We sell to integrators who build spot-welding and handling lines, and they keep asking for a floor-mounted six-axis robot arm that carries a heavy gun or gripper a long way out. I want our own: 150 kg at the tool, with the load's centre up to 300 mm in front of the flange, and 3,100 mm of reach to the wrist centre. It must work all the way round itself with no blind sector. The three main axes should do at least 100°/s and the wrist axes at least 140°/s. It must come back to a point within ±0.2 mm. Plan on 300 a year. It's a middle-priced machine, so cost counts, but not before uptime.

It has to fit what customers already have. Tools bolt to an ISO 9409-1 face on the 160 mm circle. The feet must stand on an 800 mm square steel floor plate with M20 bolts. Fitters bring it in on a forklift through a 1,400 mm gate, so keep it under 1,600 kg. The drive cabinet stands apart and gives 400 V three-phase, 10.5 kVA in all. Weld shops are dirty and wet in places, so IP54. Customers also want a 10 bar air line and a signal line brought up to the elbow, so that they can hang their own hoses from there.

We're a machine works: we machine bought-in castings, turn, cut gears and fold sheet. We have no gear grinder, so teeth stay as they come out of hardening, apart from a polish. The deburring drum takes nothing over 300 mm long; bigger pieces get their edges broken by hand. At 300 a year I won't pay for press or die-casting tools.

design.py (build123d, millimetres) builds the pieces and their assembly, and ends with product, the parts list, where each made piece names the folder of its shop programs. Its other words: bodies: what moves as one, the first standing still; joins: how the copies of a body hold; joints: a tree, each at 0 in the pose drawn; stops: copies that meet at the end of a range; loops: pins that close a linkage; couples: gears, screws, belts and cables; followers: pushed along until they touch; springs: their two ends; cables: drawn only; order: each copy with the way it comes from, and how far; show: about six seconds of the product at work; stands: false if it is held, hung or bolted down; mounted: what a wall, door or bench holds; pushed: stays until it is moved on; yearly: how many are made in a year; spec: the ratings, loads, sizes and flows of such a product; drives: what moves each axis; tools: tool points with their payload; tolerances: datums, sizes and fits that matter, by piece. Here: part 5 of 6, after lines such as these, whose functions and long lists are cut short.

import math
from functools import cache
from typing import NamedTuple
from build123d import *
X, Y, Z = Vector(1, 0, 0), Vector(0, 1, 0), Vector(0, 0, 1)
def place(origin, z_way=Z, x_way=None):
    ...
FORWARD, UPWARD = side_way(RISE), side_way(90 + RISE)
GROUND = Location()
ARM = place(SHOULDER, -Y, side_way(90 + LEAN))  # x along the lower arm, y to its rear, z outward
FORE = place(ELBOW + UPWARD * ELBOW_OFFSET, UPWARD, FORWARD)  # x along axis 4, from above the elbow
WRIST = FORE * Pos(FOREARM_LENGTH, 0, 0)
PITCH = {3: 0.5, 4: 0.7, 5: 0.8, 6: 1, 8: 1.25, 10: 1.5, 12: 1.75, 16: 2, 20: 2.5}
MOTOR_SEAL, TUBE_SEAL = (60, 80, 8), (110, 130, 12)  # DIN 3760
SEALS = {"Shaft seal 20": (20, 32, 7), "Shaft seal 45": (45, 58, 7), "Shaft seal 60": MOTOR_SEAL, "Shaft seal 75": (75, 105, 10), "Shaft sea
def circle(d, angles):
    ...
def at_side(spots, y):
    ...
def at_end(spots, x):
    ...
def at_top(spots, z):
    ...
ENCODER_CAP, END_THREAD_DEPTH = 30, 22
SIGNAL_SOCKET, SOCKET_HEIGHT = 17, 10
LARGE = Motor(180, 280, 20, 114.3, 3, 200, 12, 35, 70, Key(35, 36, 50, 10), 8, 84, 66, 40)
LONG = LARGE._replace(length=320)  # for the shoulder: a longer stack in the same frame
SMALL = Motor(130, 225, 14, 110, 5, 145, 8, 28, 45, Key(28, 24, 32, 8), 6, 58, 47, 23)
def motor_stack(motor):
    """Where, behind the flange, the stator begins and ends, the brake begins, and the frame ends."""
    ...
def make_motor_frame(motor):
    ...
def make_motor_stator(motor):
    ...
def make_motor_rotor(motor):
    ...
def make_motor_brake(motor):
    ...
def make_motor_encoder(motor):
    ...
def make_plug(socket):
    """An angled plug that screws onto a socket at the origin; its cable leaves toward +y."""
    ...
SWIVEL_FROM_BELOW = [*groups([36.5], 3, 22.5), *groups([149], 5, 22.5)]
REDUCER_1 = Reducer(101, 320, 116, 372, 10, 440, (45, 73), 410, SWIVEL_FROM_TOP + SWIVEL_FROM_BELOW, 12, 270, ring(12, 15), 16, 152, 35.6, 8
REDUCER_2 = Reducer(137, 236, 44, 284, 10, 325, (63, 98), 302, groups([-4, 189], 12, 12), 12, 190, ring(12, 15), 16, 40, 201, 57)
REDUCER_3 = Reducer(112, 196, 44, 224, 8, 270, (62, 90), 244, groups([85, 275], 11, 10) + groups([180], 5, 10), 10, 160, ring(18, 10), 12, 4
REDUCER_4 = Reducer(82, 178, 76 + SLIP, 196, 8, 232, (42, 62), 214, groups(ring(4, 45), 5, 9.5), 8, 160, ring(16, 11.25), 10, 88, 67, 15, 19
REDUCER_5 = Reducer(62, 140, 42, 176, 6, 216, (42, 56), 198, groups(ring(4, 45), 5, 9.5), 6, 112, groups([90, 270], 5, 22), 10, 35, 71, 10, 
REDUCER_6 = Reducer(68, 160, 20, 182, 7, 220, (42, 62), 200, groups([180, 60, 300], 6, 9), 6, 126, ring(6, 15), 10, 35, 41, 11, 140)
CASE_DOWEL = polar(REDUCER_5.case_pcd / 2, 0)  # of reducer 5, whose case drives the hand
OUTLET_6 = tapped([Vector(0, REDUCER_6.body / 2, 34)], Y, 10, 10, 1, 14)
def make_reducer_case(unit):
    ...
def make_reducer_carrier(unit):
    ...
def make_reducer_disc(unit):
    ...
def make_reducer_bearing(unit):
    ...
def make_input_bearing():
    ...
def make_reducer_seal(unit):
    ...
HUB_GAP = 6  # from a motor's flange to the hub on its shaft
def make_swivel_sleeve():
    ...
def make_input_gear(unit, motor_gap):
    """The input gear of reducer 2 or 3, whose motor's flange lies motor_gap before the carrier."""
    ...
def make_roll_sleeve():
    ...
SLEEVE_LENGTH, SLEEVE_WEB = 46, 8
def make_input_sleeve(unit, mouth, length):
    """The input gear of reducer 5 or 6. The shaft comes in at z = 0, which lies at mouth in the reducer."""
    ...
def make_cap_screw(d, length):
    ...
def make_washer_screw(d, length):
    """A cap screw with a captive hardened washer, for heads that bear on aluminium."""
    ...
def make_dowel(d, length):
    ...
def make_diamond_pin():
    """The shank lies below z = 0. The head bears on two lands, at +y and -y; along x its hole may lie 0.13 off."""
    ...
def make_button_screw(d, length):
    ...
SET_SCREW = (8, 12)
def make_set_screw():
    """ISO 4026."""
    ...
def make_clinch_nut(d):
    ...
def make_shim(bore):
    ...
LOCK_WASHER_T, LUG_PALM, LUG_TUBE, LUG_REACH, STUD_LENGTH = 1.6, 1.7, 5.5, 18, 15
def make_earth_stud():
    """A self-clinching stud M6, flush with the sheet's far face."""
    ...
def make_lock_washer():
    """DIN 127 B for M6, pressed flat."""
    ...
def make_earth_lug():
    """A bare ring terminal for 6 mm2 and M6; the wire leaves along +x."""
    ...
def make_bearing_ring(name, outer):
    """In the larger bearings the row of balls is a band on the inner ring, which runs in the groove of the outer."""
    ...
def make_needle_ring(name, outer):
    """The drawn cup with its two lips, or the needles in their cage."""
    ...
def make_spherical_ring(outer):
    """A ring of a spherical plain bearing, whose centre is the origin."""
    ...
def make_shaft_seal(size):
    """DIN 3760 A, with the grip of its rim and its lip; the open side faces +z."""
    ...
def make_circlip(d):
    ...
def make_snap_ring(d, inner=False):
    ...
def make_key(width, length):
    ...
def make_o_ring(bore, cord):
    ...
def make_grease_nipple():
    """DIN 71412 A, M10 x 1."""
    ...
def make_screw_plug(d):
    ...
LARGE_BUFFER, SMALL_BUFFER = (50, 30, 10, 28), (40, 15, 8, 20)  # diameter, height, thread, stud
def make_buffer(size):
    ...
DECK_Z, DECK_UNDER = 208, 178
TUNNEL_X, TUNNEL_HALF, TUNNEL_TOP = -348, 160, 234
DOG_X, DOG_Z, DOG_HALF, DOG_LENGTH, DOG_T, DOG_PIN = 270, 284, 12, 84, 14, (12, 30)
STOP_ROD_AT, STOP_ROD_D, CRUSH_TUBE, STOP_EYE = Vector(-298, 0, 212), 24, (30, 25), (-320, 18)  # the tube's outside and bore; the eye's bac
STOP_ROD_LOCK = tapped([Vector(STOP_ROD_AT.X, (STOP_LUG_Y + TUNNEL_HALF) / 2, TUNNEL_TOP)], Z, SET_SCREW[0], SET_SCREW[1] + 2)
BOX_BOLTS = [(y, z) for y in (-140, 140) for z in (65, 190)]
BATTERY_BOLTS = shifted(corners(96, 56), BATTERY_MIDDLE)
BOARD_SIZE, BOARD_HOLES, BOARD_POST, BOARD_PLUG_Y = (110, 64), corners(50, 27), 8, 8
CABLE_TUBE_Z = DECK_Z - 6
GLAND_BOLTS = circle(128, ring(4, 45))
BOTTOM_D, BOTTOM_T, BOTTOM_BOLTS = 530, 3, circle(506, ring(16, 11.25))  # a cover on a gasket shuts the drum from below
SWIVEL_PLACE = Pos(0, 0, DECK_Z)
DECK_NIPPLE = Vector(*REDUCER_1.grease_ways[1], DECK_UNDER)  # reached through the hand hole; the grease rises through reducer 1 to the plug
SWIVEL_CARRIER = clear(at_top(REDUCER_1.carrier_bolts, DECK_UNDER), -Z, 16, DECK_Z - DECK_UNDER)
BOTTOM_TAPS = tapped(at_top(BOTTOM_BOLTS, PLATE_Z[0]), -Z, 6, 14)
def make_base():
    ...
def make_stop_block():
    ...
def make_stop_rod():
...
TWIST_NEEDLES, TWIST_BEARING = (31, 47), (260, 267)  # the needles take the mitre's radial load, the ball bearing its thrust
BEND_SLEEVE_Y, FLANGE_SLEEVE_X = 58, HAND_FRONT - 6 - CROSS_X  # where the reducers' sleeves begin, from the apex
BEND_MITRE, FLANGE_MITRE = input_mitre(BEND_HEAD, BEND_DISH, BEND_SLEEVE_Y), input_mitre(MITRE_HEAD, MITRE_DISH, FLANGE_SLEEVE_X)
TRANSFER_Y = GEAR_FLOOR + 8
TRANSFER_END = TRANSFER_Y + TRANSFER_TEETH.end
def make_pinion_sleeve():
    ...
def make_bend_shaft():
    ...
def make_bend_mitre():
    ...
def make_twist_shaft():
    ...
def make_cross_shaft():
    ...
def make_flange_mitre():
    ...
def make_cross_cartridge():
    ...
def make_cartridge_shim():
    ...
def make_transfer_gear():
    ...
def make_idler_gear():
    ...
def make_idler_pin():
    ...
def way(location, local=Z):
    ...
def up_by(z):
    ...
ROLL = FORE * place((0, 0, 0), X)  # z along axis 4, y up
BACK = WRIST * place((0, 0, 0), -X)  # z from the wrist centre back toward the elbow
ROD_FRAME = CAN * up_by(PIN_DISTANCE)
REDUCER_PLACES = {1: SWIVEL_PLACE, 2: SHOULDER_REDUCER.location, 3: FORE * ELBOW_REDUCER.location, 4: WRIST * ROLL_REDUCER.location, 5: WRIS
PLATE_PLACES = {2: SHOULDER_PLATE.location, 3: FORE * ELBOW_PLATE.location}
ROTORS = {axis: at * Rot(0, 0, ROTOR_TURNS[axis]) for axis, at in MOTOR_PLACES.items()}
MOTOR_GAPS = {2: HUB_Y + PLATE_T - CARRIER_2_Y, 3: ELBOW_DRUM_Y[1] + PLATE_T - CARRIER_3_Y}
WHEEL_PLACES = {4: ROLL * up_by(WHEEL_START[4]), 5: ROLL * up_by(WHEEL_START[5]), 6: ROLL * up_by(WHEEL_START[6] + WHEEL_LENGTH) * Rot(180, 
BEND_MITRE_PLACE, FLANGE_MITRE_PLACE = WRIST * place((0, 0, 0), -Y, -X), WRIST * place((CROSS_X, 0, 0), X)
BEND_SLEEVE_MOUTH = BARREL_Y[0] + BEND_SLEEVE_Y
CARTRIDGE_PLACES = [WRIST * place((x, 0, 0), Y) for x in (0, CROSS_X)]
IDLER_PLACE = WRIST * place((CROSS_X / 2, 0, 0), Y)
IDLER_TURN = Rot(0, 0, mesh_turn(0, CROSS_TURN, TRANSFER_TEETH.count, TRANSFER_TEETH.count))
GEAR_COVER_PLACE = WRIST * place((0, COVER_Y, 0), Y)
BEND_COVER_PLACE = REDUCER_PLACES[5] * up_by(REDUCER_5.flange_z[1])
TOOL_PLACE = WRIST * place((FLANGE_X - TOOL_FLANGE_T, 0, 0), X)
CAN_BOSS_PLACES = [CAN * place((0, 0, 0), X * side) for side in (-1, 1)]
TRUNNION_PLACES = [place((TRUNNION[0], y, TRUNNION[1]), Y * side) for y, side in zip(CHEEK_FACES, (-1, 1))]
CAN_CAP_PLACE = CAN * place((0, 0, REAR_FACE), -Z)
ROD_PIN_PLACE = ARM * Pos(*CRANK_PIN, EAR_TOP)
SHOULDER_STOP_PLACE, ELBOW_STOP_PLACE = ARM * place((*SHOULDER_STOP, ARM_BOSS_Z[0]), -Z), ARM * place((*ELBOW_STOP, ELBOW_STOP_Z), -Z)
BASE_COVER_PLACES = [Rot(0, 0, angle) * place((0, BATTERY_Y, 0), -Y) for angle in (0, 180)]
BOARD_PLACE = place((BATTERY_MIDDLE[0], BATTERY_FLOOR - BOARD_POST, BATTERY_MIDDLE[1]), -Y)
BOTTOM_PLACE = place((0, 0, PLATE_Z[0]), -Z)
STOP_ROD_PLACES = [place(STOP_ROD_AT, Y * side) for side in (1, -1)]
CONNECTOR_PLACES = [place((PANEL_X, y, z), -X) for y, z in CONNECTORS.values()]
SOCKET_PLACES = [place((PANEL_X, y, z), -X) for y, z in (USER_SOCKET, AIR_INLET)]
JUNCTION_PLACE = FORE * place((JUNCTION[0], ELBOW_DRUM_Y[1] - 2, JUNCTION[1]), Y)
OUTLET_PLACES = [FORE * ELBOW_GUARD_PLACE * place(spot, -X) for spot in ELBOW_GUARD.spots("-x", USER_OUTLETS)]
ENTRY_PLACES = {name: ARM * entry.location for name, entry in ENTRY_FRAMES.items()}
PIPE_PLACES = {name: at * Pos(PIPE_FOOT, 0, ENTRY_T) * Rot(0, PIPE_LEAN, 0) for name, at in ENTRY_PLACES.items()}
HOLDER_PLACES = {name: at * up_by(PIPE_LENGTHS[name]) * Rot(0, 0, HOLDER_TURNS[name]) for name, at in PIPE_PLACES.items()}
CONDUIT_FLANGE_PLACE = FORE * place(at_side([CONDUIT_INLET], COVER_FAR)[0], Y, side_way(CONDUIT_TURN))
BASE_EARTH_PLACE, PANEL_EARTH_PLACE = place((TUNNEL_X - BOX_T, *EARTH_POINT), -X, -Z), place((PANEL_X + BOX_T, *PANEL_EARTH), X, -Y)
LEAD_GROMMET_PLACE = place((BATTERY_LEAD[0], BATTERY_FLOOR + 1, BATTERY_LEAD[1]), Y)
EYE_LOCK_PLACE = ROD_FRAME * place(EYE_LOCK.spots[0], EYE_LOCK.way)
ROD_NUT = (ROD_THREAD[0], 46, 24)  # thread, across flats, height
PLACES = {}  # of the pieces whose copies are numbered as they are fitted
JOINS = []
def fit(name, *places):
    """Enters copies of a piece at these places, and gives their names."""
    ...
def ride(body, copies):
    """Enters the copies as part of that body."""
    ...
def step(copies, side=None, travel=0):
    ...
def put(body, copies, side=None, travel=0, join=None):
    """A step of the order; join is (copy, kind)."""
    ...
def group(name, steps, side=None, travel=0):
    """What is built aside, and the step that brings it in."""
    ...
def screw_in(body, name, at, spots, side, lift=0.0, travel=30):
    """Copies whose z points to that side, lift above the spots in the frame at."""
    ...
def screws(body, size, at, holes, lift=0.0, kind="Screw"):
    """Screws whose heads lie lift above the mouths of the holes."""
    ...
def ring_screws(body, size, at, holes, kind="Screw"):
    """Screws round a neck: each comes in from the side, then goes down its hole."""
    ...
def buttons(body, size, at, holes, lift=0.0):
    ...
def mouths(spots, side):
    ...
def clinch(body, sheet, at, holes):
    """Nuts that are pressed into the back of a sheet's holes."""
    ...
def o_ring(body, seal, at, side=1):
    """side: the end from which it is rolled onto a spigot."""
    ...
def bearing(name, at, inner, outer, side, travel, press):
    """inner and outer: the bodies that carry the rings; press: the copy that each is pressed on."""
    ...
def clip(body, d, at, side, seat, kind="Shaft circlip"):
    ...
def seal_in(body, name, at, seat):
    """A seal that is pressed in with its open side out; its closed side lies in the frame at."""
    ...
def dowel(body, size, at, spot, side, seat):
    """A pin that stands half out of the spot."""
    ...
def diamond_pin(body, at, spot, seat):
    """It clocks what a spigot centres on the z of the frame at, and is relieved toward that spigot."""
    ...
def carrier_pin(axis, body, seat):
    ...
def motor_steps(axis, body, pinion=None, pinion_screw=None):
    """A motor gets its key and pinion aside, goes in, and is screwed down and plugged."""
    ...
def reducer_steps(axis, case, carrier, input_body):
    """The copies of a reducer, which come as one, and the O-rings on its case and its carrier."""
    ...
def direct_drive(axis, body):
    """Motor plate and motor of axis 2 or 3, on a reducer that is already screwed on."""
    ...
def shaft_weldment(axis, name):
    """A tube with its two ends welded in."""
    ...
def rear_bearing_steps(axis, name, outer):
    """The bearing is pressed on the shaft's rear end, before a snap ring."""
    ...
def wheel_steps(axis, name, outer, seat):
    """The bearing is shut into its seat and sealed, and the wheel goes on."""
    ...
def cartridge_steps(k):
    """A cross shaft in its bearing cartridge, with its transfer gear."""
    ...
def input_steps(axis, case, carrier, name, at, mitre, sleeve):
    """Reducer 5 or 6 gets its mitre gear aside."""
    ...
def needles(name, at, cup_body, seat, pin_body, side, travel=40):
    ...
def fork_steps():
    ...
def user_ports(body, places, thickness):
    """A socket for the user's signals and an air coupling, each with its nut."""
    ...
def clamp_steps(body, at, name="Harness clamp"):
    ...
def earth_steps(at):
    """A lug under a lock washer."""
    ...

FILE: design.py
def stop_steps():
    """The yielding stop of axis 1."""
    return [
        put("base", "Stop block-1", Z, 60),
        put("base", fit("Crush tube", *STOP_ROD_PLACES), Z, 60),
        put("base", "Stop rod-1", Y, 340),
        *(clip("base", STOP_ROD_D, at * up_by(TUNNEL_HALF), way(at), "Stop rod-1") for at in STOP_ROD_PLACES),
        screw_in("base", "Set screw", GROUND, [STOP_ROD_AT + Y * STOP_ROD_LOCK.spots[0].Y], Z, STOP_ROD_D / 2 + SET_SCREW[1], 20),
    ]


def base_steps():
    board = mouths(at_top(BOARD_HOLES, 0), Z)
    panel = [
        put("base", "Connector panel-1"),
        *(clinch("base", "Connector panel-1", PANEL_PLACE, holes) for holes in PANEL_NUTS),
        put("base", "Earth stud-1", -X, 20, ("Connector panel-1", "press")),
        *earth_steps(PANEL_EARTH_PLACE),
        screw_in("base", "Earth nut", PANEL_EARTH_PLACE, [Z * (LUG_PALM + LOCK_WASHER_T)], Z),
        put("base", ["Power connector-1", "Signal connector-1"], -X, 30),
        screws("base", "M4x10", PANEL_PLACE, PANEL_NUTS[1], 4),
        *user_ports("base", SOCKET_PLACES, BOX_T),
        put("base", "Connector hood-1", Z, 120),
        buttons("base", "M5x8", PANEL_PLACE, PANEL_NUTS[0], BOX_T),
    ]
    return [
        put("base", "Tube gland-1", -Z, 40),
        screws("base", "M6x16", GROUND, mouths(at_top(GLAND_BOLTS, DECK_UNDER), -Z), GLAND_FLANGE[1]),
        screw_in("base", "Grease nipple", GROUND, [DECK_NIPPLE], -Z),
        put("base", "Bottom gasket-1", -Z, 30),
        put("base", "Bottom cover-1", -Z, 30),
        buttons("base", "M6x16", GROUND, BOTTOM_TAPS, GASKET_GAP + BOTTOM_T),
        put("base", "Lead grommet-1", -Y, 50, ("Base-1", "press")),
        screw_in("base", "Board post", BOARD_PLACE, board.spots, Z, -BOARD_POST),
        put("base", "Battery board-1", -Y, 60),
        screws("base", "M3x6", BOARD_PLACE, board, BOARD_T),
        *(put("base", fit("Base gasket", at), way(at), 20) for at in BASE_COVER_PLACES),
        *(put("base", fit("Base cover", at * up_by(GASKET_GAP)), way(at), 20) for at in BASE_COVER_PLACES),
        *(buttons("base", "M6x16", at, mouths(at_top(BATTERY_BOLTS, 0), Z), GASKET_GAP + BASE_COVER.thickness) for at in BASE_COVER_PLACES),
        *group("connector box", [put("base", "Connector box-1"), *(clinch("base", "Connector box-1", BOX_PLACE, holes) for holes in BOX_NUTS)], -X, 20),
        screws("base", "M8x16", GROUND, mouths(at_end(BOX_BOLTS, TUNNEL_X), -X), BOX_T),
        *earth_steps(BASE_EARTH_PLACE),
        screw_in("base", "Screw M6x16", BASE_EARTH_PLACE, [Z * (LUG_PALM + LOCK_WASHER_T)], Z),
        *group("connector panel", panel, -X, 140),
        *(buttons("base", "M5x8", BOX_PLACE, holes, BOX_T) for holes in BOX_NUTS),
    ]


def turret_steps():
    return [
        put("turret", "Turret-1"),
        carrier_pin(2, "turret", "Turret-1"),
        put("turret", fit("Shaft seal 110", place((0, 0, TURRET_CEILING + 13), -Z)), -Z, 100, ("Turret-1", "press")),
        *group("reducer 1", [*reducer_steps(1, "turret", "base", "centre gear"), put("centre gear", "Centre gear-1", Z, 20), screws("centre gear", "M8x30", up_by(CENTRE_GEAR_Z), CENTRE_GEAR_HOLES)], -Z, 120),
        screws("turret", "M12x50", SWIVEL_PLACE, mouths(at_top(circle(REDUCER_1.case_pcd, SWIVEL_FROM_BELOW), REDUCER_1.flange_z[0]), -Z)),
        screws("turret", "M12x80", GROUND, SWIVEL_CASE_TOP),
        needles("HK6020", Pos(*SWIVEL_MOTOR, PINION_BEARING_Z), "turret", "Turret-1", "rotor 1", Z, 120),
        put("turret", fit("Shaft seal 60", place((*SWIVEL_MOTOR, SWIVEL_SEAL_Z + MOTOR_SEAL[2]), -Z)), Z, 40, ("Turret-1", "press")),
        put("dog", "Swivel dog-1", -Z, 70),
        put("turret", fit(f"Dowel {DOG_PIN[0]}x{DOG_PIN[1]}", place((DOG_X - DOG_PIN[1] / 2, 0, DOG_Z), X)), X, 40, ("Turret-1", "press")),
        screw_in("turret", "Screw plug M10", GROUND, [TURRET_OUTLET], Z),
        *(put("turret", fit("Shoulder buffer", seat.location), seat.z_dir, 35) for seat in SHOULDER_BUFFERS),
        *clamp_steps("turret", TURRET_CLAMP.location),
        *clamp_steps("turret", LEAD_CLAMP.location, "Lead clamp"),
        *group("cable guide", [put("turret", "Cable guide-1"), put("turret", "Guide ring-1", Z, 20, ("Cable guide-1", "snap"))], -X, 20),
        screws("turret", "M6x16", GROUND, GUIDE_TAPS, GUIDE_T),
    ]


def forearm_steps():
    return [
        put("elbow", "Forearm-1"),
        o_ring("elbow", ROOT_O_RING, ROLL, -1),
        *group("outer shaft", [*shaft_weldment(4, "Outer"), *rear_bearing_steps(4, "Outer", "elbow")], -FORWARD, 1200),
        bearing("6915", ROLL * up_by(FRONT_BEARING_X), "shaft 4", "elbow", FORWARD, 90, ("Outer front end-1", None)),
        clip("shaft 4", 75, ROLL * up_by(FRONT_RING_X), FORWARD, "Outer front end-1", "Shaft snap ring"),
        *wheel_steps(4, "Outer", "elbow", "Forearm-1"),
        *group("middle shaft", [*shaft_weldment(5, "Middle"), *rear_bearing_steps(5, "Middle", "shaft 4")], -FORWARD, 1260),
        *wheel_steps(5, "Middle", "shaft 4", "Outer rear end-1"),
        *group("inner shaft", shaft_weldment(6, "Inner"), FORWARD, 1340),
        *rear_bearing_steps(6, "Inner", "shaft 5"),
        *wheel_steps(6, "Inner", "shaft 5", "Middle rear end-1"),
        screw_in("elbow", "Grease nipple", ROLL, SPLINE_PORT.spots, SPLINE_PORT.way),
    ]


def elbow_steps():
    return [
        put("elbow", "Elbow housing-1"),
        carrier_pin(3, "elbow", "Elbow housing-1"),
        diamond_pin("elbow", ROLL * up_by(HOUSING_FRONT), ROOT_DOWEL, "Elbow housing-1"),
        *group("reducer 3", reducer_steps(3, "arm", "elbow", "rotor 3"), -Y, 140),
        screws("elbow", "M12x60", FORE, ELBOW_CARRIER),
        *direct_drive(3, "elbow"),
        *group("forearm", forearm_steps(), FORWARD, 150),
        *ring_screws("elbow", "M10x35", ROLL, ROOT_HOLES, "Washer screw"),
        *motor_steps(4, "elbow", "Roll pinion-1", "M6x90"),
        *motor_steps(5, "elbow", "Bend pinion-1", "M6x50"),
        *motor_steps(6, "elbow", "Flange pinion-1", "M6x20"),
        screw_in("elbow", "Grease nipple", FORE, [HOUSING_NIPPLE], Z),
        screw_in("elbow", "Screw plug M20", FORE, at_side([PORT_BOSS], -150), -Y),
        *(put("elbow", fit("Elbow buffer", FORE * seat.location), way(FORE, seat.z_dir), 25) for seat in ELBOW_BUFFERS),
        put("elbow", "Junction box-1", Y, 20),
        screws("elbow", "M6x16", JUNCTION_PLACE, JUNCTION_HOLES),
        put("elbow", [fit(BOX_PLUGS[d][0], JUNCTION_PLACE * Pos(x, y, JUNCTION_HEIGHT))[0] for x, y, d in BOX_SOCKETS.values()], Y, 20),
    ]


def cover_steps():
    return [
        *group("elbow guard", [put("elbow", "Elbow guard-1"), *(clinch("elbow", "Elbow guard-1", FORE * ELBOW_GUARD_PLACE, nuts) for nuts in (ELBOW_GUARD_NUTS, INLET_NUTS)), *user_ports("elbow", OUTLET_PLACES, COVER_T)], Y, 400),
        step([*ride("elbow", "Conduit flange-1"), *ride("conduit elbow", "Conduit elbow-1")], Y, 30),
        buttons("elbow", "M5x12", FORE * ELBOW_GUARD_PLACE, INLET_NUTS, CONDUIT_FLANGE[1]),
        buttons("elbow", "M6x10", FORE, mouths(at_end(GUARD_PAD_BOLTS, GUARD_X), X), COVER_T),
        put("elbow", "Wrist motor cover-1", UPWARD, 330),
        buttons("elbow", "M6x10", FORE, mouths(at_top(COVER_TOP_BOLTS, HOUSING_Z[1]), Z), COVER_T),
        buttons("elbow", "M6x10", FORE, mouths(at_side(COVER_SIDE_BOLTS, HOUSING_Y[0]), -Y), COVER_T),
        buttons("elbow", "M5x8", FORE * ELBOW_GUARD_PLACE, ELBOW_GUARD_NUTS, COVER_T),
        put("elbow", "Valve bracket-1", FORWARD, 140),
        screws("elbow", "M8x16", FORE, mouths(at_side(BRACKET_BOLTS, ELBOW_DRUM_Y[0]), -Y), BRACKET_T),
    ]


def wrist_steps():
    front, rear = SLEEVE_BEARINGS
    bend_shaft = [
        put("shaft 5", "Bend shaft-1"),
        needles("HK2516", BACK * up_by(TWIST_NEEDLES[0]), "shaft 5", "Bend shaft-1", "shaft 6", FORWARD),
        bearing("6909", BACK * up_by(front[0]), "shaft 5", "wrist", -FORWARD, 240, ("Bend shaft-1", None)),
    ]
    shafts = [
        put("wrist", "Pinion sleeve-1"),
        o_ring("wrist", SLEEVE_O_RING, BACK, -1),
        *group("bend shaft", bend_shaft, FORWARD, 240),
        bearing("6909", BACK * up_by(rear[0]), "shaft 5", "wrist", -FORWARD, 80, ("Bend shaft-1", None)),
        clip("shaft 5", 45, BACK * up_by(rear[1]), -FORWARD, "Bend shaft-1"),
        put("wrist", fit("Sleeve seal", BACK * place(Z * (SLEEVE_Z[1] - SEAL_GAP), -Z)), -FORWARD, 60, ("Pinion sleeve-1", "press")),
        put("shaft 6", "Twist shaft-1", FORWARD, 310),
        bearing("6804", BACK * up_by(TWIST_BEARING[0]), "shaft 6", "shaft 5", -FORWARD, 70, ("Twist shaft-1", None)),
        clip("shaft 6", 20, BACK * up_by(TWIST_BEARING[1]), -FORWARD, "Twist shaft-1", "Shaft snap ring"),
        clip("shaft 5", 32, BACK * up_by(TWIST_BEARING[1]), -FORWARD, "Bend shaft-1", "Bore circlip"),
        put("shaft 5", fit("Shaft seal 20", BACK * place(Z * (BEND_SPLINE.end - SEAL_GAP), -Z)), -FORWARD, 60, ("Bend shaft-1", "press")),
    ]
    JOINS.append(["Pinion sleeve-1", "Wrist body-1", "press"])
    return [
        put("wrist", "Wrist body-1"),
        *(carrier_pin(axis, "wrist", "Wrist body-1") for axis in (4, 5)),
        bearing("6812", CARTRIDGE_PLACES[0] * up_by(SUPPORT_BEARING_Y), "hand", "wrist", Y, 40, (None, "Wrist body-1")),
        put("wrist", fit("Shaft seal 60", WRIST * place((0, BARREL_Y[1] - 1, 0), -Y)), Y, 20, ("Wrist body-1", "press")),
        *group("wrist shafts", shafts, -FORWARD, 230),
        screws("wrist", "M5x14", BACK, SLEEVE_CUTS[1]),
        *group("reducer 4", reducer_steps(4, "elbow", "wrist", "shaft 4"), -FORWARD, 110),
        *ring_screws("wrist", "M10x40", WRIST, ROLL_CARRIER),
    ]

def hand_steps():
    housing = [put("hand", "Tilting housing-1"), diamond_pin("hand", REDUCER_PLACES[5] * up_by(REDUCER_5.flange_z[0]), CASE_DOWEL, "Tilting housing-1")]
    idler = [put("idler", "Idler gear-1"), needles("HK1616", IDLER_PLACE * up_by(TRANSFER_Y + TRANSFER_TEETH.start), "idler", "Idler gear-1", "hand", Y)]
    return [
        *group("tilting housing", housing, FORWARD, 200),
        *group("reducer 5", input_steps(5, "hand", "wrist", "Bend mitre", BEND_MITRE_PLACE, BEND_MITRE, BEND_SLEEVE_Y), -Y, 120),
        screw_in("wrist", "Screw M10x35", REDUCER_PLACES[5], at_top(REDUCER_5.carrier_bolts, REDUCER_5.level(0)), Z, travel=90),
        put("hand", "Bend cover-1", -Y, 20),
        screws("hand", "M6x35", BEND_COVER_PLACE, BEND_COVER_CUTS[1]),
        screw_in("hand", "Screw plug M10", BEND_COVER_PLACE, BEND_COVER_CUTS[3].spots, Z),
        *cartridge_steps(0),
        *cartridge_steps(1),
        put("hand", "Idler pin-1", Y, 60, ("Tilting housing-1", "press")),
        *group("idler", idler, Y, 40),
        clip("hand", 16, IDLER_PLACE * up_by(TRANSFER_END + 0.1), Y, "Idler pin-1"),
        *(dowel("hand", COVER_DOWEL, WRIST, spot, Y, "Tilting housing-1") for spot in at_side(COVER_DOWELS, CHEEK_Y[1])),
        put("hand", "Gear gasket-1", Y, 20),
        put("hand", "Gear cover-1", Y, 20),
        screws("hand", "M5x25", GEAR_COVER_PLACE, GEAR_COVER_HOLES),
        screw_in("hand", "Grease nipple", GEAR_COVER_PLACE, GEAR_COVER_CUTS[1].spots, Z),
        *group("reducer 6", input_steps(6, "hand", "flange", "Flange mitre", FLANGE_MITRE_PLACE, FLANGE_MITRE, FLANGE_SLEEVE_X), FORWARD, 50),
        screws("hand", "M6x30", REDUCER_PLACES[6], mouths(at_top(REDUCER_6.case_bolts, REDUCER_6.flange_z[0]), -Z)),
        screw_in("hand", "Screw plug M10", REDUCER_PLACES[6], OUTLET_6.spots, OUTLET_6.way),
        *group("tool flange", [put("flange", "Tool flange-1"), carrier_pin(6, "flange", "Tool flange-1")], FORWARD, 20),
        screws("flange", "M10x30", TOOL_PLACE, FLANGE_HOLES),
    ]


def balancer_steps():
    bosses, lifting = fit("Can boss", *CAN_BOSS_PLACES), [CAN * around_can(*spot).location for spot in LIFTING_BOSSES]
    eye = [put("rod", "Rod eye-1"), *(needles("HK4020", ROD_FRAME * place(X * side * 8, X * side), "rod", "Rod eye-1", "arm", Y * side) for side in (-1, 1))]
    plate = [
        put("can", "Can front plate-1"),
        put("can", "Rod bush-1", ROD_WAY, 140),
        screws("can", "M6x20", CAN, BUSH_HOLES),
        seal_in("can", "Rod wiper", CAN * up_by(WIPER_Z), "Rod bush-1"),
        screw_in("can", "Grease nipple", CAN, FRONT_PLATE_CUTS[2].spots, LUBE_WAY),
    ]
    rod = [  # a press holds the springs down to this length while the eye is screwed on, and jacking bolts take over in the can
        put("rod", "Rod-1"),
        put("rod", "Piston-1", -ROD_WAY, 90),
        put("rod", "Rod nut-1", -ROD_WAY, 40),
        *(put("can", f"{name} spring-1", ROD_WAY, 560) for name in SPRINGS),
        *group("front plate", plate, ROD_WAY, 360),
        *group("rod eye", eye, ROD_WAY, 40),
        put("rod", fit("Set screw", EYE_LOCK_PLACE), way(EYE_LOCK_PLACE), 20),
    ]
    return [
        put("can", "Can-1"),
        put("can", "Can ring-1", ROD_WAY, 20, ("Can-1", "weld")),
        put("can", "Can rear plate-1", -ROD_WAY, 20, ("Can-1", "weld")),
        *(put("can", boss, way(at), 40, ("Can-1", "weld")) for boss, at in zip(bosses, CAN_BOSS_PLACES)),
        *(put("can", fit("Lifting boss", at), way(at), 20, ("Can-1", "weld")) for at in lifting),
        *(bearing("GE35", at * up_by(TRUNNION_BEARING_X), "turret", "can", way(at), 40, (None, boss)) for boss, at in zip(bosses, CAN_BOSS_PLACES)),
        *group("spring pack", rod, ROD_WAY, 400),
        screws("can", "M10x40", CAN, FRONT_PLATE_HOLES),
        put("can", "Can cap-1", -ROD_WAY, 20),
        screws("can", "M6x25", CAN_CAP_PLACE, REAR_CAP_HOLES),
        screw_in("can", "Screw plug M20", CAN, JACK_HOLES.spots, -Z),
    ]


def pin_steps(body, pin, at, size, holes, travel):
    """A flanged pin with its screws and its grease nipple."""
    return [put(body, pin, way(at), travel), screws(body, size, at, holes), screw_in(body, "Grease nipple", at, [Z * holes.spots[0].Z], Z)]


def pipe_steps(name):
    """A guide pipe is welded on its plate and screwed to the arm, and gets its conduit holder."""
    at, pipe, plate = PIPE_PLACES[name], f"{name} guide pipe-1", fit("Entry plate", ENTRY_PLACES[name])
    out = way(ENTRY_PLACES[name])
    return [
        *group(f"{name.lower()} guide", [put("arm", plate), put("arm", pipe, out, 20, (plate[0], "weld"))], out, 40),
        buttons("arm", "M6x16", ARM, ENTRY_TAPS[name], ENTRY_T),
        put("arm", fit("Conduit holder", HOLDER_PLACES[name]), way(at), 40, (pipe, "clamp")),
        screws("arm", "M6x25", HOLDER_PLACES[name], HOLDER_HOLES),
    ]


def arm_steps():
    return [
        put("arm", "Lower arm-1"),
        put("arm", "Shoulder stop pin-1", Y, 50, ("Lower arm-1", "press")),
        put("arm", "Elbow stop pin-1", Y, 50, ("Lower arm-1", "press")),
        screw_in("arm", "Screw plug M10", ARM, ARM_OUTLETS, Z),
    ]


ORDER = [
    put("base", "Base-1"),
    carrier_pin(1, "base", "Base-1"),
    put("base", "Cable tube-1", Z, 80, ("Base-1", "press")),
    *stop_steps(),
    *group("turret", turret_steps(), Z, 340),
    screws("base", "M16x55", GROUND, SWIVEL_CARRIER),
    *group("reducer 2", reducer_steps(2, "arm", "turret", "rotor 2"), -Y, 260),
    screws("turret", "M16x90", GROUND, SHOULDER_CARRIER),
    *direct_drive(2, "turret"),
    put("turret", "Motor guard-1", Z, 60),
    screws("turret", "M10x50", PLATE_PLACES[2], mouths(at_top(GUARD_BOLTS, 0), -Z), GUARD_T),
    *group("lower arm", arm_steps(), -Y, 200),
    screws("arm", "M12x80", ARM, SHOULDER_CASE),
    *group("balancer", balancer_steps(), -ROD_WAY, 800),
    *(entry for at in TRUNNION_PLACES for entry in pin_steps("turret", fit("Trunnion pin", at), at, "M8x25", TRUNNION_PIN_HOLES, 80)),
    *pin_steps("arm", "Rod pin-1", ROD_PIN_PLACE, "M6x20", ROD_PIN_HOLES, 150),
    *motor_steps(1, "turret", "Swivel pinion-1", "M8x110"),
    *(entry for name in ARM_WINDOWS for entry in pipe_steps(name)),
    *group("elbow", elbow_steps(), Y, 100),
    screws("arm", "M10x60", ARM, ELBOW_CASE),
    *group("wrist", wrist_steps(), FORWARD, 90),
    screws("elbow", "M8x45", REDUCER_PLACES[4], mouths(at_top(REDUCER_4.case_bolts, REDUCER_4.flange_z[0]), -Z)),
    *hand_steps(),
    *cover_steps(),
    *fork_steps(),
    *base_steps(),
]

if __name__ == "__main__":
    assembly = Compound(children=[
        GROUND * make_base(),  # Base-1
        up_by(CABLE_TUBE_Z) * make_cable_tube(),  # Cable tube-1
        BOX_PLACE * make_connector_box(),  # Connector box-1
        PANEL_PLACE * make_connector_panel(),  # Connector panel-1
        HOOD_PLACE * make_connector_hood(),  # Connector hood-1
        CONNECTOR_PLACES[0] * make_connector("Power connector"),  # Power connector-1
        CONNECTOR_PLACES[1] * make_connector("Signal connector"),  # Signal connector-1
        *[at * make_user_socket() for at in PLACES["User socket"]],  # User socket
        *[at * make_air_coupling() for at in PLACES["Air coupling"]],  # Air coupling
        *[at * make_thin_nut(20, 30, 10) for at in PLACES["Panel nut"]],  # Panel nut
        up_by(DECK_UNDER) * make_tube_gland(),  # Tube gland-1
        *[at * make_entry_plate() for at in PLACES["Entry plate"]],  # Entry plate
        PIPE_PLACES["Lower"] * make_lower_guide_pipe(),  # Lower guide pipe-1
        PIPE_PLACES["Upper"] * make_upper_guide_pipe(),  # Upper guide pipe-1
        *[at * make_conduit_holder() for at in PLACES["Conduit holder"]],  # Conduit holder
        CONDUIT_FLANGE_PLACE * make_conduit_flange(),  # Conduit flange-1
        CONDUIT_FLANGE_PLACE * make_conduit_elbow(),  # Conduit elbow-1
        up_by(GUIDE_Z) * make_cable_guide(),  # Cable guide-1
        up_by(GUIDE_Z) * make_guide_ring(),  # Guide ring-1
        *[at * make_harness_clamp() for at in PLACES["Harness clamp"]],  # Harness clamp
        *[at * make_lead_clamp() for at in PLACES["Lead clamp"]],  # Lead clamp
        LEAD_GROMMET_PLACE * make_lead_grommet(),  # Lead grommet-1
        *[at * make_earth_lug() for at in PLACES["Earth lug"]],  # Earth lug
        *[at * make_lock_washer() for at in PLACES["Lock washer"]],  # Lock washer
        PANEL_EARTH_PLACE * up_by(-BOX_T) * make_earth_stud(),  # Earth stud-1
        *[at * make_thin_nut(6, 10, 5.2) for at in PLACES["Earth nut"]],  # Earth nut
        BOARD_PLACE * make_battery_board(),  # Battery board-1
        *[at * make_board_post() for at in PLACES["Board post"]],  # Board post
        *[at * make_base_gasket() for at in PLACES["Base gasket"]],  # Base gasket
        *[at * make_base_cover() for at in PLACES["Base cover"]],  # Base cover
        BOTTOM_PLACE * make_bottom_gasket(),  # Bottom gasket-1
        BOTTOM_PLACE * up_by(GASKET_GAP) * make_bottom_cover(),  # Bottom cover-1
        GROUND * make_turret(),  # Turret-1
        DOG_PLACE * make_swivel_dog(),  # Swivel dog-1
        GROUND * make_stop_block(),  # Stop block-1
        STOP_ROD_PLACES[0] * make_stop_rod(),  # Stop rod-1
        *[at * make_crush_tube() for at in PLACES["Crush tube"]],  # Crush tube
        up_by(CENTRE_GEAR_Z) * make_centre_gear(),  # Centre gear-1
        ROTORS[1] * up_by(HUB_GAP) * make_swivel_pinion(),  # Swivel pinion-1
        *[at * make_motor_plate() for at in PLACES["Motor plate"]],  # Motor plate
        GUARD_PLACE * make_motor_guard(),  # Motor guard-1
        *[at * make_fork_pocket_left() for at in PLACES["Fork pocket left"]],  # Fork pocket left
        *[at * make_fork_pocket_right() for at in PLACES["Fork pocket right"]],  # Fork pocket right
        ARM * make_lower_arm(),  # Lower arm-1
        SHOULDER_STOP_PLACE * make_shoulder_stop_pin(),  # Shoulder stop pin-1
        ELBOW_STOP_PLACE * make_elbow_stop_pin(),  # Elbow stop pin-1
        ROD_PIN_PLACE * make_rod_pin(),  # Rod pin-1
        *[at * make_trunnion_pin() for at in PLACES["Trunnion pin"]],  # Trunnion pin
        CAN * make_can(),  # Can-1
        CAN * make_can_ring(),  # Can ring-1
        CAN * make_can_rear_plate(),  # Can rear plate-1
        CAN * make_can_front_plate(),  # Can front plate-1
        CAN * make_rod_bush(),  # Rod bush-1
        CAN_CAP_PLACE * make_can_cap(),  # Can cap-1
        *[at * make_can_boss() for at in PLACES["Can boss"]],  # Can boss
        *[at * make_lifting_boss() for at in PLACES["Lifting boss"]],  # Lifting boss
        ROD_FRAME * make_rod(),  # Rod-1
        ROD_FRAME * make_rod_eye(),  # Rod eye-1
        ROD_FRAME * up_by(PISTON_Z) * make_piston(),  # Piston-1
        ROD_FRAME * up_by(PISTON_Z - ROD_NUT[2]) * make_thin_nut(*ROD_NUT),  # Rod nut-1
        *[at * make_set_screw() for at in PLACES["Set screw"]],  # Set screw
        ROD_FRAME * up_by(PISTON_Z + SPRINGS["Outer"][4]) * make_outer_spring(),  # Outer spring-1
        ROD_FRAME * up_by(PISTON_Z + SPRINGS["Middle"][4]) * make_middle_spring(),  # Middle spring-1
        ROD_FRAME * up_by(PISTON_Z + SPRINGS["Inner"][4]) * make_inner_spring(),  # Inner spring-1
        FORE * make_elbow_housing(),  # Elbow housing-1
        FORE * COVER_PLACE * make_wrist_motor_cover(),  # Wrist motor cover-1
        FORE * ELBOW_GUARD_PLACE * make_elbow_guard(),  # Elbow guard-1
        FORE * BRACKET_PLACE * make_valve_bracket(),  # Valve bracket-1
        JUNCTION_PLACE * make_junction_box(),  # Junction box-1
        ROLL * make_forearm(),  # Forearm-1
        ROTORS[4] * up_by(HUB_GAP) * make_roll_pinion(),  # Roll pinion-1
        WHEEL_PLACES[4] * make_outer_wheel(),  # Outer wheel-1
        ROLL * make_outer_rear_end(),  # Outer rear end-1
        ROLL * make_outer_tube(),  # Outer tube-1
        ROLL * make_outer_front_end(),  # Outer front end-1
        ROTORS[5] * up_by(HUB_GAP) * make_bend_pinion(),  # Bend pinion-1
        WHEEL_PLACES[5] * make_middle_wheel(),  # Middle wheel-1
        ROLL * make_middle_rear_end(),  # Middle rear end-1
        ROLL * make_middle_tube(),  # Middle tube-1
        ROLL * make_middle_front_end(),  # Middle front end-1
        ROTORS[6] * up_by(HUB_GAP) * make_flange_pinion(),  # Flange pinion-1
        WHEEL_PLACES[6] * make_inner_wheel(),  # Inner wheel-1
        ROLL * make_inner_rear_end(),  # Inner rear end-1
        ROLL * make_inner_tube(),  # Inner tube-1
        ROLL * make_inner_front_end(),  # Inner front end-1
        WRIST * make_wrist_body(),  # Wrist body-1
        BACK * make_pinion_sleeve(),  # Pinion sleeve-1
        BACK * make_bend_shaft(),  # Bend shaft-1
        BACK * make_twist_shaft(),  # Twist shaft-1
        BEND_MITRE_PLACE * make_bend_mitre(),  # Bend mitre-1
        WRIST * make_tilting_housing(),  # Tilting housing-1
        BEND_COVER_PLACE * make_bend_cover(),  # Bend cover-1
        *[at * make_cross_cartridge() for at in PLACES["Cross cartridge"]],  # Cross cartridge
        *[at * make_cartridge_shim() for at in PLACES["Cartridge shim"]],  # Cartridge shim
        *[at * make_cross_shaft() for at in PLACES["Cross shaft"]],  # Cross shaft
        *[at * make_transfer_gear() for at in PLACES["Transfer gear"]],  # Transfer gear
        IDLER_PLACE * make_idler_pin(),  # Idler pin-1
        IDLER_PLACE * IDLER_TURN * up_by(TRANSFER_Y) * make_idler_gear(),  # Idler gear-1
        FLANGE_MITRE_PLACE * make_flange_mitre(),  # Flange mitre-1
        GEAR_COVER_PLACE * up_by(-GASKET_GAP) * make_gear_gasket(),  # Gear gasket-1
        GEAR_COVER_PLACE * make_gear_cover(),  # Gear cover-1
        TOOL_PLACE * make_tool_flange(),  # Tool flange-1
        *[at * make_motor_frame(LARGE) for at in PLACES["Large motor frame"]],  # Large motor frame
        *[at * make_motor_stator(LARGE) for at in PLACES["Large motor stator"]],  # Large motor stator
        *[at * make_motor_rotor(LARGE) for at in PLACES["Large motor rotor"]],  # Large motor rotor
        *[at * make_motor_brake(LARGE) for at in PLACES["Large motor brake"]],  # Large motor brake
        *[at * make_motor_encoder(LARGE) for at in PLACES["Large motor encoder"]],  # Large motor encoder
        *[at * make_motor_frame(LARGE) for at in PLACES["Elbow motor frame"]],  # Elbow motor frame
        *[at * make_motor_stator(LARGE) for at in PLACES["Elbow motor stator"]],  # Elbow motor stator
        *[at * make_motor_rotor(LARGE) for at in PLACES["Elbow motor rotor"]],  # Elbow motor rotor
        *[at * make_motor_brake(LARGE) for at in PLACES["Elbow motor brake"]],  # Elbow motor brake
        *[at * make_motor_encoder(LARGE) for at in PLACES["Elbow motor encoder"]],  # Elbow motor encoder
        *[at * make_motor_frame(LONG) for at in PLACES["Long motor frame"]],  # Long motor frame
        *[at * make_motor_stator(LONG) for at in PLACES["Long motor stator"]],  # Long motor stator
        *[at * make_motor_rotor(LONG) for at in PLACES["Long motor rotor"]],  # Long motor rotor
        *[at * make_motor_brake(LONG) for at in PLACES["Long motor brake"]],  # Long motor brake
        *[at * make_motor_encoder(LONG) for at in PLACES["Long motor encoder"]],  # Long motor encoder
        *[at * make_motor_frame(SMALL) for at in PLACES["Small motor frame"]],  # Small motor frame
        *[at * make_motor_stator(SMALL) for at in PLACES["Small motor stator"]],  # Small motor stator
        *[at * make_motor_rotor(SMALL) for at in PLACES["Small motor rotor"]],  # Small motor rotor
        *[at * make_motor_brake(SMALL) for at in PLACES["Small motor brake"]],  # Small motor brake
        *[at * make_motor_encoder(SMALL) for at in PLACES["Small motor encoder"]],  # Small motor encoder
        *[at * make_plug(LARGE.power_socket) for at in PLACES["Large power plug"]],  # Large power plug
        *[at * make_plug(SMALL.power_socket) for at in PLACES["Power plug"]],  # Power plug
        *[at * make_plug(SIGNAL_SOCKET) for at in PLACES["Signal plug"]],  # Signal plug
        *[at * make_box_plug(LARGE.power_socket) for at in PLACES["Large box plug"]],  # Large box plug
        *[at * make_box_plug(SMALL.power_socket) for at in PLACES["Box plug"]],  # Box plug
        *[at * make_box_plug(SIGNAL_SOCKET) for at in PLACES["Signal box plug"]],  # Signal box plug
        REDUCER_PLACES[1] * make_reducer_case(REDUCER_1),  # Reducer 1 case-1
        REDUCER_PLACES[1] * make_reducer_carrier(REDUCER_1),  # Reducer 1 carrier-1
        REDUCER_PLACES[1] * make_reducer_seal(REDUCER_1),  # Reducer 1 seal-1
        *[at * make_reducer_disc(REDUCER_1) for at in PLACES["Reducer 1 disc"]],  # Reducer 1 disc
        *[at * make_reducer_bearing(REDUCER_1) for at in PLACES["Reducer 1 bearing"]],  # Reducer 1 bearing
        SWIVEL_PLACE * make_swivel_sleeve(),  # Reducer 1 input-1
        REDUCER_PLACES[2] * make_reducer_case(REDUCER_2),  # Reducer 2 case-1
        REDUCER_PLACES[2] * make_reducer_carrier(REDUCER_2),  # Reducer 2 carrier-1
        REDUCER_PLACES[2] * make_reducer_seal(REDUCER_2),  # Reducer 2 seal-1
        *[at * make_reducer_disc(REDUCER_2) for at in PLACES["Reducer 2 disc"]],  # Reducer 2 disc
        *[at * make_reducer_bearing(REDUCER_2) for at in PLACES["Reducer 2 bearing"]],  # Reducer 2 bearing
        ROTORS[2] * up_by(MOTOR_GAPS[2]) * make_input_gear(REDUCER_2, MOTOR_GAPS[2]),  # Reducer 2 input-1
        REDUCER_PLACES[3] * make_reducer_case(REDUCER_3),  # Reducer 3 case-1
        REDUCER_PLACES[3] * make_reducer_carrier(REDUCER_3),  # Reducer 3 carrier-1
        REDUCER_PLACES[3] * make_reducer_seal(REDUCER_3),  # Reducer 3 seal-1
        *[at * make_reducer_disc(REDUCER_3) for at in PLACES["Reducer 3 disc"]],  # Reducer 3 disc
        *[at * make_reducer_bearing(REDUCER_3) for at in PLACES["Reducer 3 bearing"]],  # Reducer 3 bearing
        ROTORS[3] * up_by(MOTOR_GAPS[3]) * make_input_gear(REDUCER_3, MOTOR_GAPS[3]),  # Reducer 3 input-1
        REDUCER_PLACES[4] * make_reducer_case(REDUCER_4),  # Reducer 4 case-1
        REDUCER_PLACES[4] * make_reducer_carrier(REDUCER_4),  # Reducer 4 carrier-1
        REDUCER_PLACES[4] * make_reducer_seal(REDUCER_4),  # Reducer 4 seal-1
        *[at * make_reducer_disc(REDUCER_4) for at in PLACES["Reducer 4 disc"]],  # Reducer 4 disc
        *[at * make_reducer_bearing(REDUCER_4) for at in PLACES["Reducer 4 bearing"]],  # Reducer 4 bearing
        REDUCER_PLACES[4] * make_roll_sleeve(),  # Reducer 4 input-1
        REDUCER_PLACES[5] * make_reducer_case(REDUCER_5),  # Reducer 5 case-1
        REDUCER_PLACES[5] * make_reducer_carrier(REDUCER_5),  # Reducer 5 carrier-1
        REDUCER_PLACES[5] * make_reducer_seal(REDUCER_5),  # Reducer 5 seal-1
        *[at * make_reducer_disc(REDUCER_5) for at in PLACES["Reducer 5 disc"]],  # Reducer 5 disc
        *[at * make_reducer_bearing(REDUCER_5) for at in PLACES["Reducer 5 bearing"]],  # Reducer 5 bearing
        *[at * make_input_bearing() for at in PLACES["Reducer 5 input bearing"]],  # Reducer 5 input bearing
        BEND_MITRE_PLACE * up_by(BEND_SLEEVE_Y) * make_input_sleeve(REDUCER_5, BEND_SLEEVE_MOUTH, REDUCER_5.length - 1 - BEND_SLEEVE_MOUTH),  # Reducer 5 input-1
        REDUCER_PLACES[6] * make_reducer_case(REDUCER_6),  # Reducer 6 case-1
        REDUCER_PLACES[6] * make_reducer_carrier(REDUCER_6),  # Reducer 6 carrier-1
        REDUCER_PLACES[6] * make_reducer_seal(REDUCER_6),  # Reducer 6 seal-1
        *[at * make_reducer_disc(REDUCER_6) for at in PLACES["Reducer 6 disc"]],  # Reducer 6 disc
        *[at * make_reducer_bearing(REDUCER_6) for at in PLACES["Reducer 6 bearing"]],  # Reducer 6 bearing
        *[at * make_input_bearing() for at in PLACES["Reducer 6 input bearing"]],  # Reducer 6 input bearing
        FLANGE_MITRE_PLACE * up_by(FLANGE_SLEEVE_X) * make_input_sleeve(REDUCER_6, REDUCER_6.length, SLEEVE_LENGTH),  # Reducer 6 input-1
        *[at * make_bearing_ring("6004", False) for at in PLACES["Bearing 6004 inner ring"]],  # Bearing 6004 inner ring
        *[at * make_bearing_ring("6004", True) for at in PLACES["Bearing 6004 outer ring"]],  # Bearing 6004 outer ring
        *[at * make_bearing_ring("6804", False) for at in PLACES["Bearing 6804 inner ring"]],  # Bearing 6804 inner ring
        *[at * make_bearing_ring("6804", True) for at in PLACES["Bearing 6804 outer ring"]],  # Bearing 6804 outer ring
        *[at * make_bearing_ring("6809", False) for at in PLACES["Bearing 6809 inner ring"]],  # Bearing 6809 inner ring
        *[at * make_bearing_ring("6809", True) for at in PLACES["Bearing 6809 outer ring"]],  # Bearing 6809 outer ring
        *[at * make_bearing_ring("6812", False) for at in PLACES["Bearing 6812 inner ring"]],  # Bearing 6812 inner ring
        *[at * make_bearing_ring("6812", True) for at in PLACES["Bearing 6812 outer ring"]],  # Bearing 6812 outer ring
        *[at * make_bearing_ring("6909", False) for at in PLACES["Bearing 6909 inner ring"]],  # Bearing 6909 inner ring
        *[at * make_bearing_ring("6909", True) for at in PLACES["Bearing 6909 outer ring"]],  # Bearing 6909 outer ring
        *[at * make_bearing_ring("6915", False) for at in PLACES["Bearing 6915 inner ring"]],  # Bearing 6915 inner ring
        *[at * make_bearing_ring("6915", True) for at in PLACES["Bearing 6915 outer ring"]],  # Bearing 6915 outer ring
        *[at * make_spherical_ring(False) for at in PLACES["Bearing GE35 inner ring"]],  # Bearing GE35 inner ring
        *[at * make_spherical_ring(True) for at in PLACES["Bearing GE35 outer ring"]],  # Bearing GE35 outer ring
        *[at * make_needle_ring("HK1616", True) for at in PLACES["Needle bearing HK1616 cup"]],  # Needle bearing HK1616 cup
        *[at * make_needle_ring("HK1616", False) for at in PLACES["Needle bearing HK1616 needles"]],  # Needle bearing HK1616 needles
        *[at * make_needle_ring("HK2516", True) for at in PLACES["Needle bearing HK2516 cup"]],  # Needle bearing HK2516 cup
        *[at * make_needle_ring("HK2516", False) for at in PLACES["Needle bearing HK2516 needles"]],  # Needle bearing HK2516 needles
        *[at * make_needle_ring("HK4020", True) for at in PLACES["Needle bearing HK4020 cup"]],  # Needle bearing HK4020 cup
        *[at * make_needle_ring("HK4020", False) for at in PLACES["Needle bearing HK4020 needles"]],  # Needle bearing HK4020 needles
        *[at * make_needle_ring("HK6020", True) for at in PLACES["Needle bearing HK6020 cup"]],  # Needle bearing HK6020 cup
        *[at * make_needle_ring("HK6020", False) for at in PLACES["Needle bearing HK6020 needles"]],  # Needle bearing HK6020 needles
        *[at * make_shaft_seal(MOTOR_SEAL) for at in PLACES["Shaft seal 60"]],  # Shaft seal 60
        *[at * make_shaft_seal(TUBE_SEAL) for at in PLACES["Shaft seal 110"]],  # Shaft seal 110
        *[at * make_shaft_seal(SEALS["Shaft seal 20"]) for at in PLACES["Shaft seal 20"]],  # Shaft seal 20
        *[at * make_shaft_seal(SEALS["Shaft seal 45"]) for at in PLACES["Shaft seal 45"]],  # Shaft seal 45
        *[at * make_shaft_seal(SEALS["Shaft seal 75"]) for at in PLACES["Shaft seal 75"]],  # Shaft seal 75
        *[at * make_shaft_seal(SEALS["Sleeve seal"]) for at in PLACES["Sleeve seal"]],  # Sleeve seal
        *[at * make_shaft_seal(SEALS["Rod wiper"]) for at in PLACES["Rod wiper"]],  # Rod wiper

        *[at * make_buffer(LARGE_BUFFER) for at in PLACES["Shoulder buffer"]],  # Shoulder buffer
        *[at * make_buffer(SMALL_BUFFER) for at in PLACES["Elbow buffer"]],  # Elbow buffer
        *[at * make_grease_nipple() for at in PLACES["Grease nipple"]],  # Grease nipple
        *[at * make_screw_plug(10) for at in PLACES["Screw plug M10"]],  # Screw plug M10
        *[at * make_screw_plug(20) for at in PLACES["Screw plug M20"]],  # Screw plug M20
        *[at * make_o_ring(57, 2) for at in PLACES["O-ring 57x2"]],  # O-ring 57x2
        *[at * make_o_ring(79, 2) for at in PLACES["O-ring 79x2"]],  # O-ring 79x2
        *[at * make_o_ring(118, 2) for at in PLACES["O-ring 118x2"]],  # O-ring 118x2
        *[at * make_o_ring(127, 2) for at in PLACES["O-ring 127x2"]],  # O-ring 127x2
        *[at * make_o_ring(137, 2) for at in PLACES["O-ring 137x2"]],  # O-ring 137x2
        *[at * make_o_ring(173, 2) for at in PLACES["O-ring 173x2"]],  # O-ring 173x2
        *[at * make_o_ring(178, 3) for at in PLACES["O-ring 178x3"]],  # O-ring 178x3
        *[at * make_o_ring(185, 3) for at in PLACES["O-ring 185x3"]],  # O-ring 185x3
        *[at * make_o_ring(191, 3) for at in PLACES["O-ring 191x3"]],  # O-ring 191x3
        *[at * make_o_ring(219, 3) for at in PLACES["O-ring 219x3"]],  # O-ring 219x3
        *[at * make_o_ring(235, 3) for at in PLACES["O-ring 235x3"]],  # O-ring 235x3
        *[at * make_o_ring(279, 3) for at in PLACES["O-ring 279x3"]],  # O-ring 279x3
        *[at * make_o_ring(367, 3) for at in PLACES["O-ring 367x3"]],  # O-ring 367x3
        *[at * make_shim(20) for at in PLACES["Shim 20"]],  # Shim 20
        *[at * make_clinch_nut(4) for at in PLACES["Clinch nut M4"]],  # Clinch nut M4
        *[at * make_clinch_nut(5) for at in PLACES["Clinch nut M5"]],  # Clinch nut M5
        *[at * make_circlip(16) for at in PLACES["Shaft circlip 16"]],  # Shaft circlip 16
        *[at * make_circlip(18) for at in PLACES["Shaft circlip 18"]],  # Shaft circlip 18
        *[at * make_circlip(24) for at in PLACES["Shaft circlip 24"]],  # Shaft circlip 24
        *[at * make_circlip(42) for at in PLACES["Shaft circlip 42"]],  # Shaft circlip 42
        *[at * make_circlip(45) for at in PLACES["Shaft circlip 45"]],  # Shaft circlip 45
        *[at * make_circlip(70) for at in PLACES["Shaft circlip 70"]],  # Shaft circlip 70
        *[at * make_snap_ring(20) for at in PLACES["Shaft snap ring 20"]],  # Shaft snap ring 20
        *[at * make_snap_ring(45) for at in PLACES["Shaft snap ring 45"]],  # Shaft snap ring 45
        *[at * make_snap_ring(75) for at in PLACES["Shaft snap ring 75"]],  # Shaft snap ring 75
        *[at * make_snap_ring(32, True) for at in PLACES["Bore circlip 32"]],  # Bore circlip 32
        *[at * make_snap_ring(58, True) for at in PLACES["Bore circlip 58"]],  # Bore circlip 58
        *[at * make_snap_ring(105, True) for at in PLACES["Bore circlip 105"]],  # Bore circlip 105
        *[at * make_key(6, 20) for at in PLACES["Key 6x20"]],  # Key 6x20
        *[at * make_key(6, 25) for at in PLACES["Key 6x25"]],  # Key 6x25
        *[at * make_key(8, 32) for at in PLACES["Key 8x32"]],  # Key 8x32
        *[at * make_key(10, 50) for at in PLACES["Key 10x50"]],  # Key 10x50
        *[at * make_dowel(6, 20) for at in PLACES["Dowel 6x20"]],  # Dowel 6x20
        *[at * make_diamond_pin() for at in PLACES["Diamond pin"]],  # Diamond pin
        *[at * make_dowel(12, 30) for at in PLACES["Dowel 12x30"]],  # Dowel 12x30
        *[at * make_cap_screw(3, 6) for at in PLACES["Screw M3x6"]],  # Screw M3x6
        *[at * make_cap_screw(4, 10) for at in PLACES["Screw M4x10"]],  # Screw M4x10
        *[at * make_button_screw(5, 12) for at in PLACES["Button screw M5x12"]],  # Button screw M5x12
        *[at * make_cap_screw(5, 14) for at in PLACES["Screw M5x14"]],  # Screw M5x14
        *[at * make_cap_screw(5, 25) for at in PLACES["Screw M5x25"]],  # Screw M5x25
        *[at * make_cap_screw(6, 16) for at in PLACES["Screw M6x16"]],  # Screw M6x16
        *[at * make_cap_screw(6, 20) for at in PLACES["Screw M6x20"]],  # Screw M6x20
        *[at * make_cap_screw(6, 25) for at in PLACES["Screw M6x25"]],  # Screw M6x25
        *[at * make_cap_screw(6, 30) for at in PLACES["Screw M6x30"]],  # Screw M6x30
        *[at * make_cap_screw(6, 35) for at in PLACES["Screw M6x35"]],  # Screw M6x35
        *[at * make_cap_screw(6, 50) for at in PLACES["Screw M6x50"]],  # Screw M6x50
        *[at * make_cap_screw(6, 70) for at in PLACES["Screw M6x70"]],  # Screw M6x70
        *[at * make_cap_screw(6, 90) for at in PLACES["Screw M6x90"]],  # Screw M6x90
        *[at * make_cap_screw(8, 16) for at in PLACES["Screw M8x16"]],  # Screw M8x16
        *[at * make_cap_screw(8, 25) for at in PLACES["Screw M8x25"]],  # Screw M8x25
        *[at * make_cap_screw(8, 30) for at in PLACES["Screw M8x30"]],  # Screw M8x30
        *[at * make_cap_screw(8, 40) for at in PLACES["Screw M8x40"]],  # Screw M8x40
        *[at * make_cap_screw(8, 45) for at in PLACES["Screw M8x45"]],  # Screw M8x45
        *[at * make_cap_screw(8, 110) for at in PLACES["Screw M8x110"]],  # Screw M8x110
        *[at * make_cap_screw(10, 30) for at in PLACES["Screw M10x30"]],  # Screw M10x30
        *[at * make_cap_screw(10, 35) for at in PLACES["Screw M10x35"]],  # Screw M10x35
        *[at * make_cap_screw(10, 40) for at in PLACES["Screw M10x40"]],  # Screw M10x40
        *[at * make_cap_screw(10, 45) for at in PLACES["Screw M10x45"]],  # Screw M10x45
        *[at * make_cap_screw(10, 50) for at in PLACES["Screw M10x50"]],  # Screw M10x50
        *[at * make_cap_screw(10, 60) for at in PLACES["Screw M10x60"]],  # Screw M10x60
        *[at * make_cap_screw(12, 30) for at in PLACES["Screw M12x30"]],  # Screw M12x30
        *[at * make_cap_screw(12, 50) for at in PLACES["Screw M12x50"]],  # Screw M12x50
        *[at * make_cap_screw(12, 60) for at in PLACES["Screw M12x60"]],  # Screw M12x60
        *[at * make_cap_screw(12, 80) for at in PLACES["Screw M12x80"]],  # Screw M12x80
        *[at * make_cap_screw(16, 55) for at in PLACES["Screw M16x55"]],  # Screw M16x55
        *[at * make_cap_screw(16, 90) for at in PLACES["Screw M16x90"]],  # Screw M16x90
        *[at * make_washer_screw(8, 25) for at in PLACES["Washer screw M8x25"]],  # Washer screw M8x25
        *[at * make_washer_screw(10, 35) for at in PLACES["Washer screw M10x35"]],  # Washer screw M10x35
        *[at * make_washer_screw(12, 40) for at in PLACES["Washer screw M12x40"]],  # Washer screw M12x40
        *[at * make_button_screw(5, 8) for at in PLACES["Button screw M5x8"]],  # Button screw M5x8
        *[at * make_button_screw(6, 10) for at in PLACES["Button screw M6x10"]],  # Button screw M6x10
        *[at * make_button_screw(6, 16) for at in PLACES["Button screw M6x16"]],  # Button screw M6x16
    ])


# ---------------------------------------------------------------- Product
PAINT, BRIGHT, BLACK = "#e6e6e1 paint", "bright steel", "blackened steel"
IRON, MILD, C45, GEAR_STEEL = "ductile iron", "mild steel S235", "steel C45", "case-hardening steel 16MnCr5"
MADE = {
    (IRON, PAINT): ["Base", "Turret", "Lower arm", "Elbow housing", "Wrist body", "Tilting housing"],
    ("aluminium A356", PAINT): ["Forearm"],
    ("aluminium 6061-T6", PAINT): ["Gear cover", "Can cap"],
    (MILD, PAINT): ["Connector box", "Connector panel", "Connector hood", "Base cover", "Bottom cover", "Motor guard", "Wrist motor cover", "Elbow guard", "Valve bracket", "Fork pocket left", "Fork pocket right", "Motor plate",
                    "Cable tube", "Cable guide", "Entry plate", "Lower guide pipe", "Upper guide pipe", "Crush tube", "Can", "Can ring", "Can rear plate", "Can front plate", "Can boss", "Lifting boss"],
    (MILD, BRIGHT): ["Piston", "Cartridge shim", "Outer tube", "Middle tube", "Inner tube"],
    (GEAR_STEEL, PAINT): ["Trunnion pin", "Rod pin"],
    (C45, PAINT): ["Rod eye", "Bend cover"],
    ("alloy steel 42CrMo4", PAINT): ["Shoulder stop pin", "Elbow stop pin", "Swivel dog", "Stop block"],
    ("alloy steel 42CrMo4", BLACK): ["Stop rod"],
    (C45, "chrome"): ["Rod"],
    (C45, BRIGHT): ["Pinion sleeve", "Cross cartridge", *(f"{shaft} {end} end" for shaft in ("Outer", "Middle", "Inner") for end in ("rear", "front"))],
    (C45, BLACK): ["Tool flange"],
    (GEAR_STEEL, BRIGHT): ["Centre gear", "Swivel pinion", "Roll pinion", "Bend pinion", "Flange pinion", "Outer wheel", "Middle wheel", "Inner wheel", "Bend shaft", "Twist shaft", "Bend mitre", "Flange mitre", "Cross shaft", "Transfer gear", "Idler gear", "Idler pin"],
    ("phosphor bronze", "bronze"): ["Rod bush"],
    ("spring steel", BLACK): [f"{name} spring" for name in SPRINGS],
    ("rubber NBR", "black rubber"): ["Base gasket", "Bottom gasket", "Gear gasket", "Lead grommet"],
    ("FR4", "green plastic"): ["Battery board"],
}


def thread(d, start, end, male=False, pitch=0, spot=(0, 0)):
    return {"male": male, "d": d, "pitch": pitch or PITCH[d], "from": [*spot, start], "to": [*spot, end]}


MADE_THREADS = {
    "Rod": {"threads": [thread(ROD_THREAD[0], *span, True, ROD_THREAD[1]) for span in ROD_THREADS]},
    "Rod eye": {"threads": [thread(ROD_THREAD[0], -EYE_SHANK, EYE_TAP.depth - EYE_SHANK, pitch=ROD_THREAD[1])]},
}


def bought(name, material, finish, grams, threads=(), **more):
    return {"bought": name, "material": material, "finish": finish, "grams": round(grams, 1), **({"threads": list(threads)} if threads else {}), **more}


def motor_pieces(size, motor, name, kg, finish, stack_kg=0):
    """stack_kg: what a longer stack adds to frame, stator and rotor."""
    back = motor_stack(motor)[3]
    sockets = [thread(d, back, back - SOCKET_HEIGHT, True, 1, (x, 0)) for d, x in ((motor.power_socket, motor.socket_x), (SIGNAL_SOCKET, -motor.socket_x))]
    parts = {
        "frame": ("aluminium", finish, 0.27, sockets),
        "stator": ("electrical steel and copper", "copper", 0.36, ()),
        "rotor": ("steel", BRIGHT, 0.25, [thread(motor.end_thread, motor.shaft_length, motor.shaft_length - END_THREAD_DEPTH)]),
        "brake": ("steel", BLACK, 0.11, ()),
        "encoder": ("aluminium", "black plastic", 0.01, ()),
    }
    longer = {"frame": 0.2, "stator": 0.5, "rotor": 0.3}
    return {f"{size} motor {part}": bought(name, material, look, (share * kg + longer.get(part, 0) * stack_kg) * 1000, threads) for part, (material, look, share, threads) in parts.items()}


REDUCER_PEAKS = {1: 7840, 2: 12000, 3: 7600, 4: 2450, 5: 2450, 6: 1450}  # N m; the controller keeps the motors below them
REDUCER_GRAMS = {  # case, carrier, disc, bearing, input gear, seal
    1: (27500, 30500, 4900, 950, 4700, 40),
    2: (19000, 25500, 3600, 1250, 2800, 30),
    3: (11000, 14500, 2000, 650, 2050, 25),
    4: (5500, 6200, 900, 330, 950, 22),
    5: (4200, 3900, 650, 150, 350, 18),
    6: (4400, 5500, 750, 200, 240, 20),
}
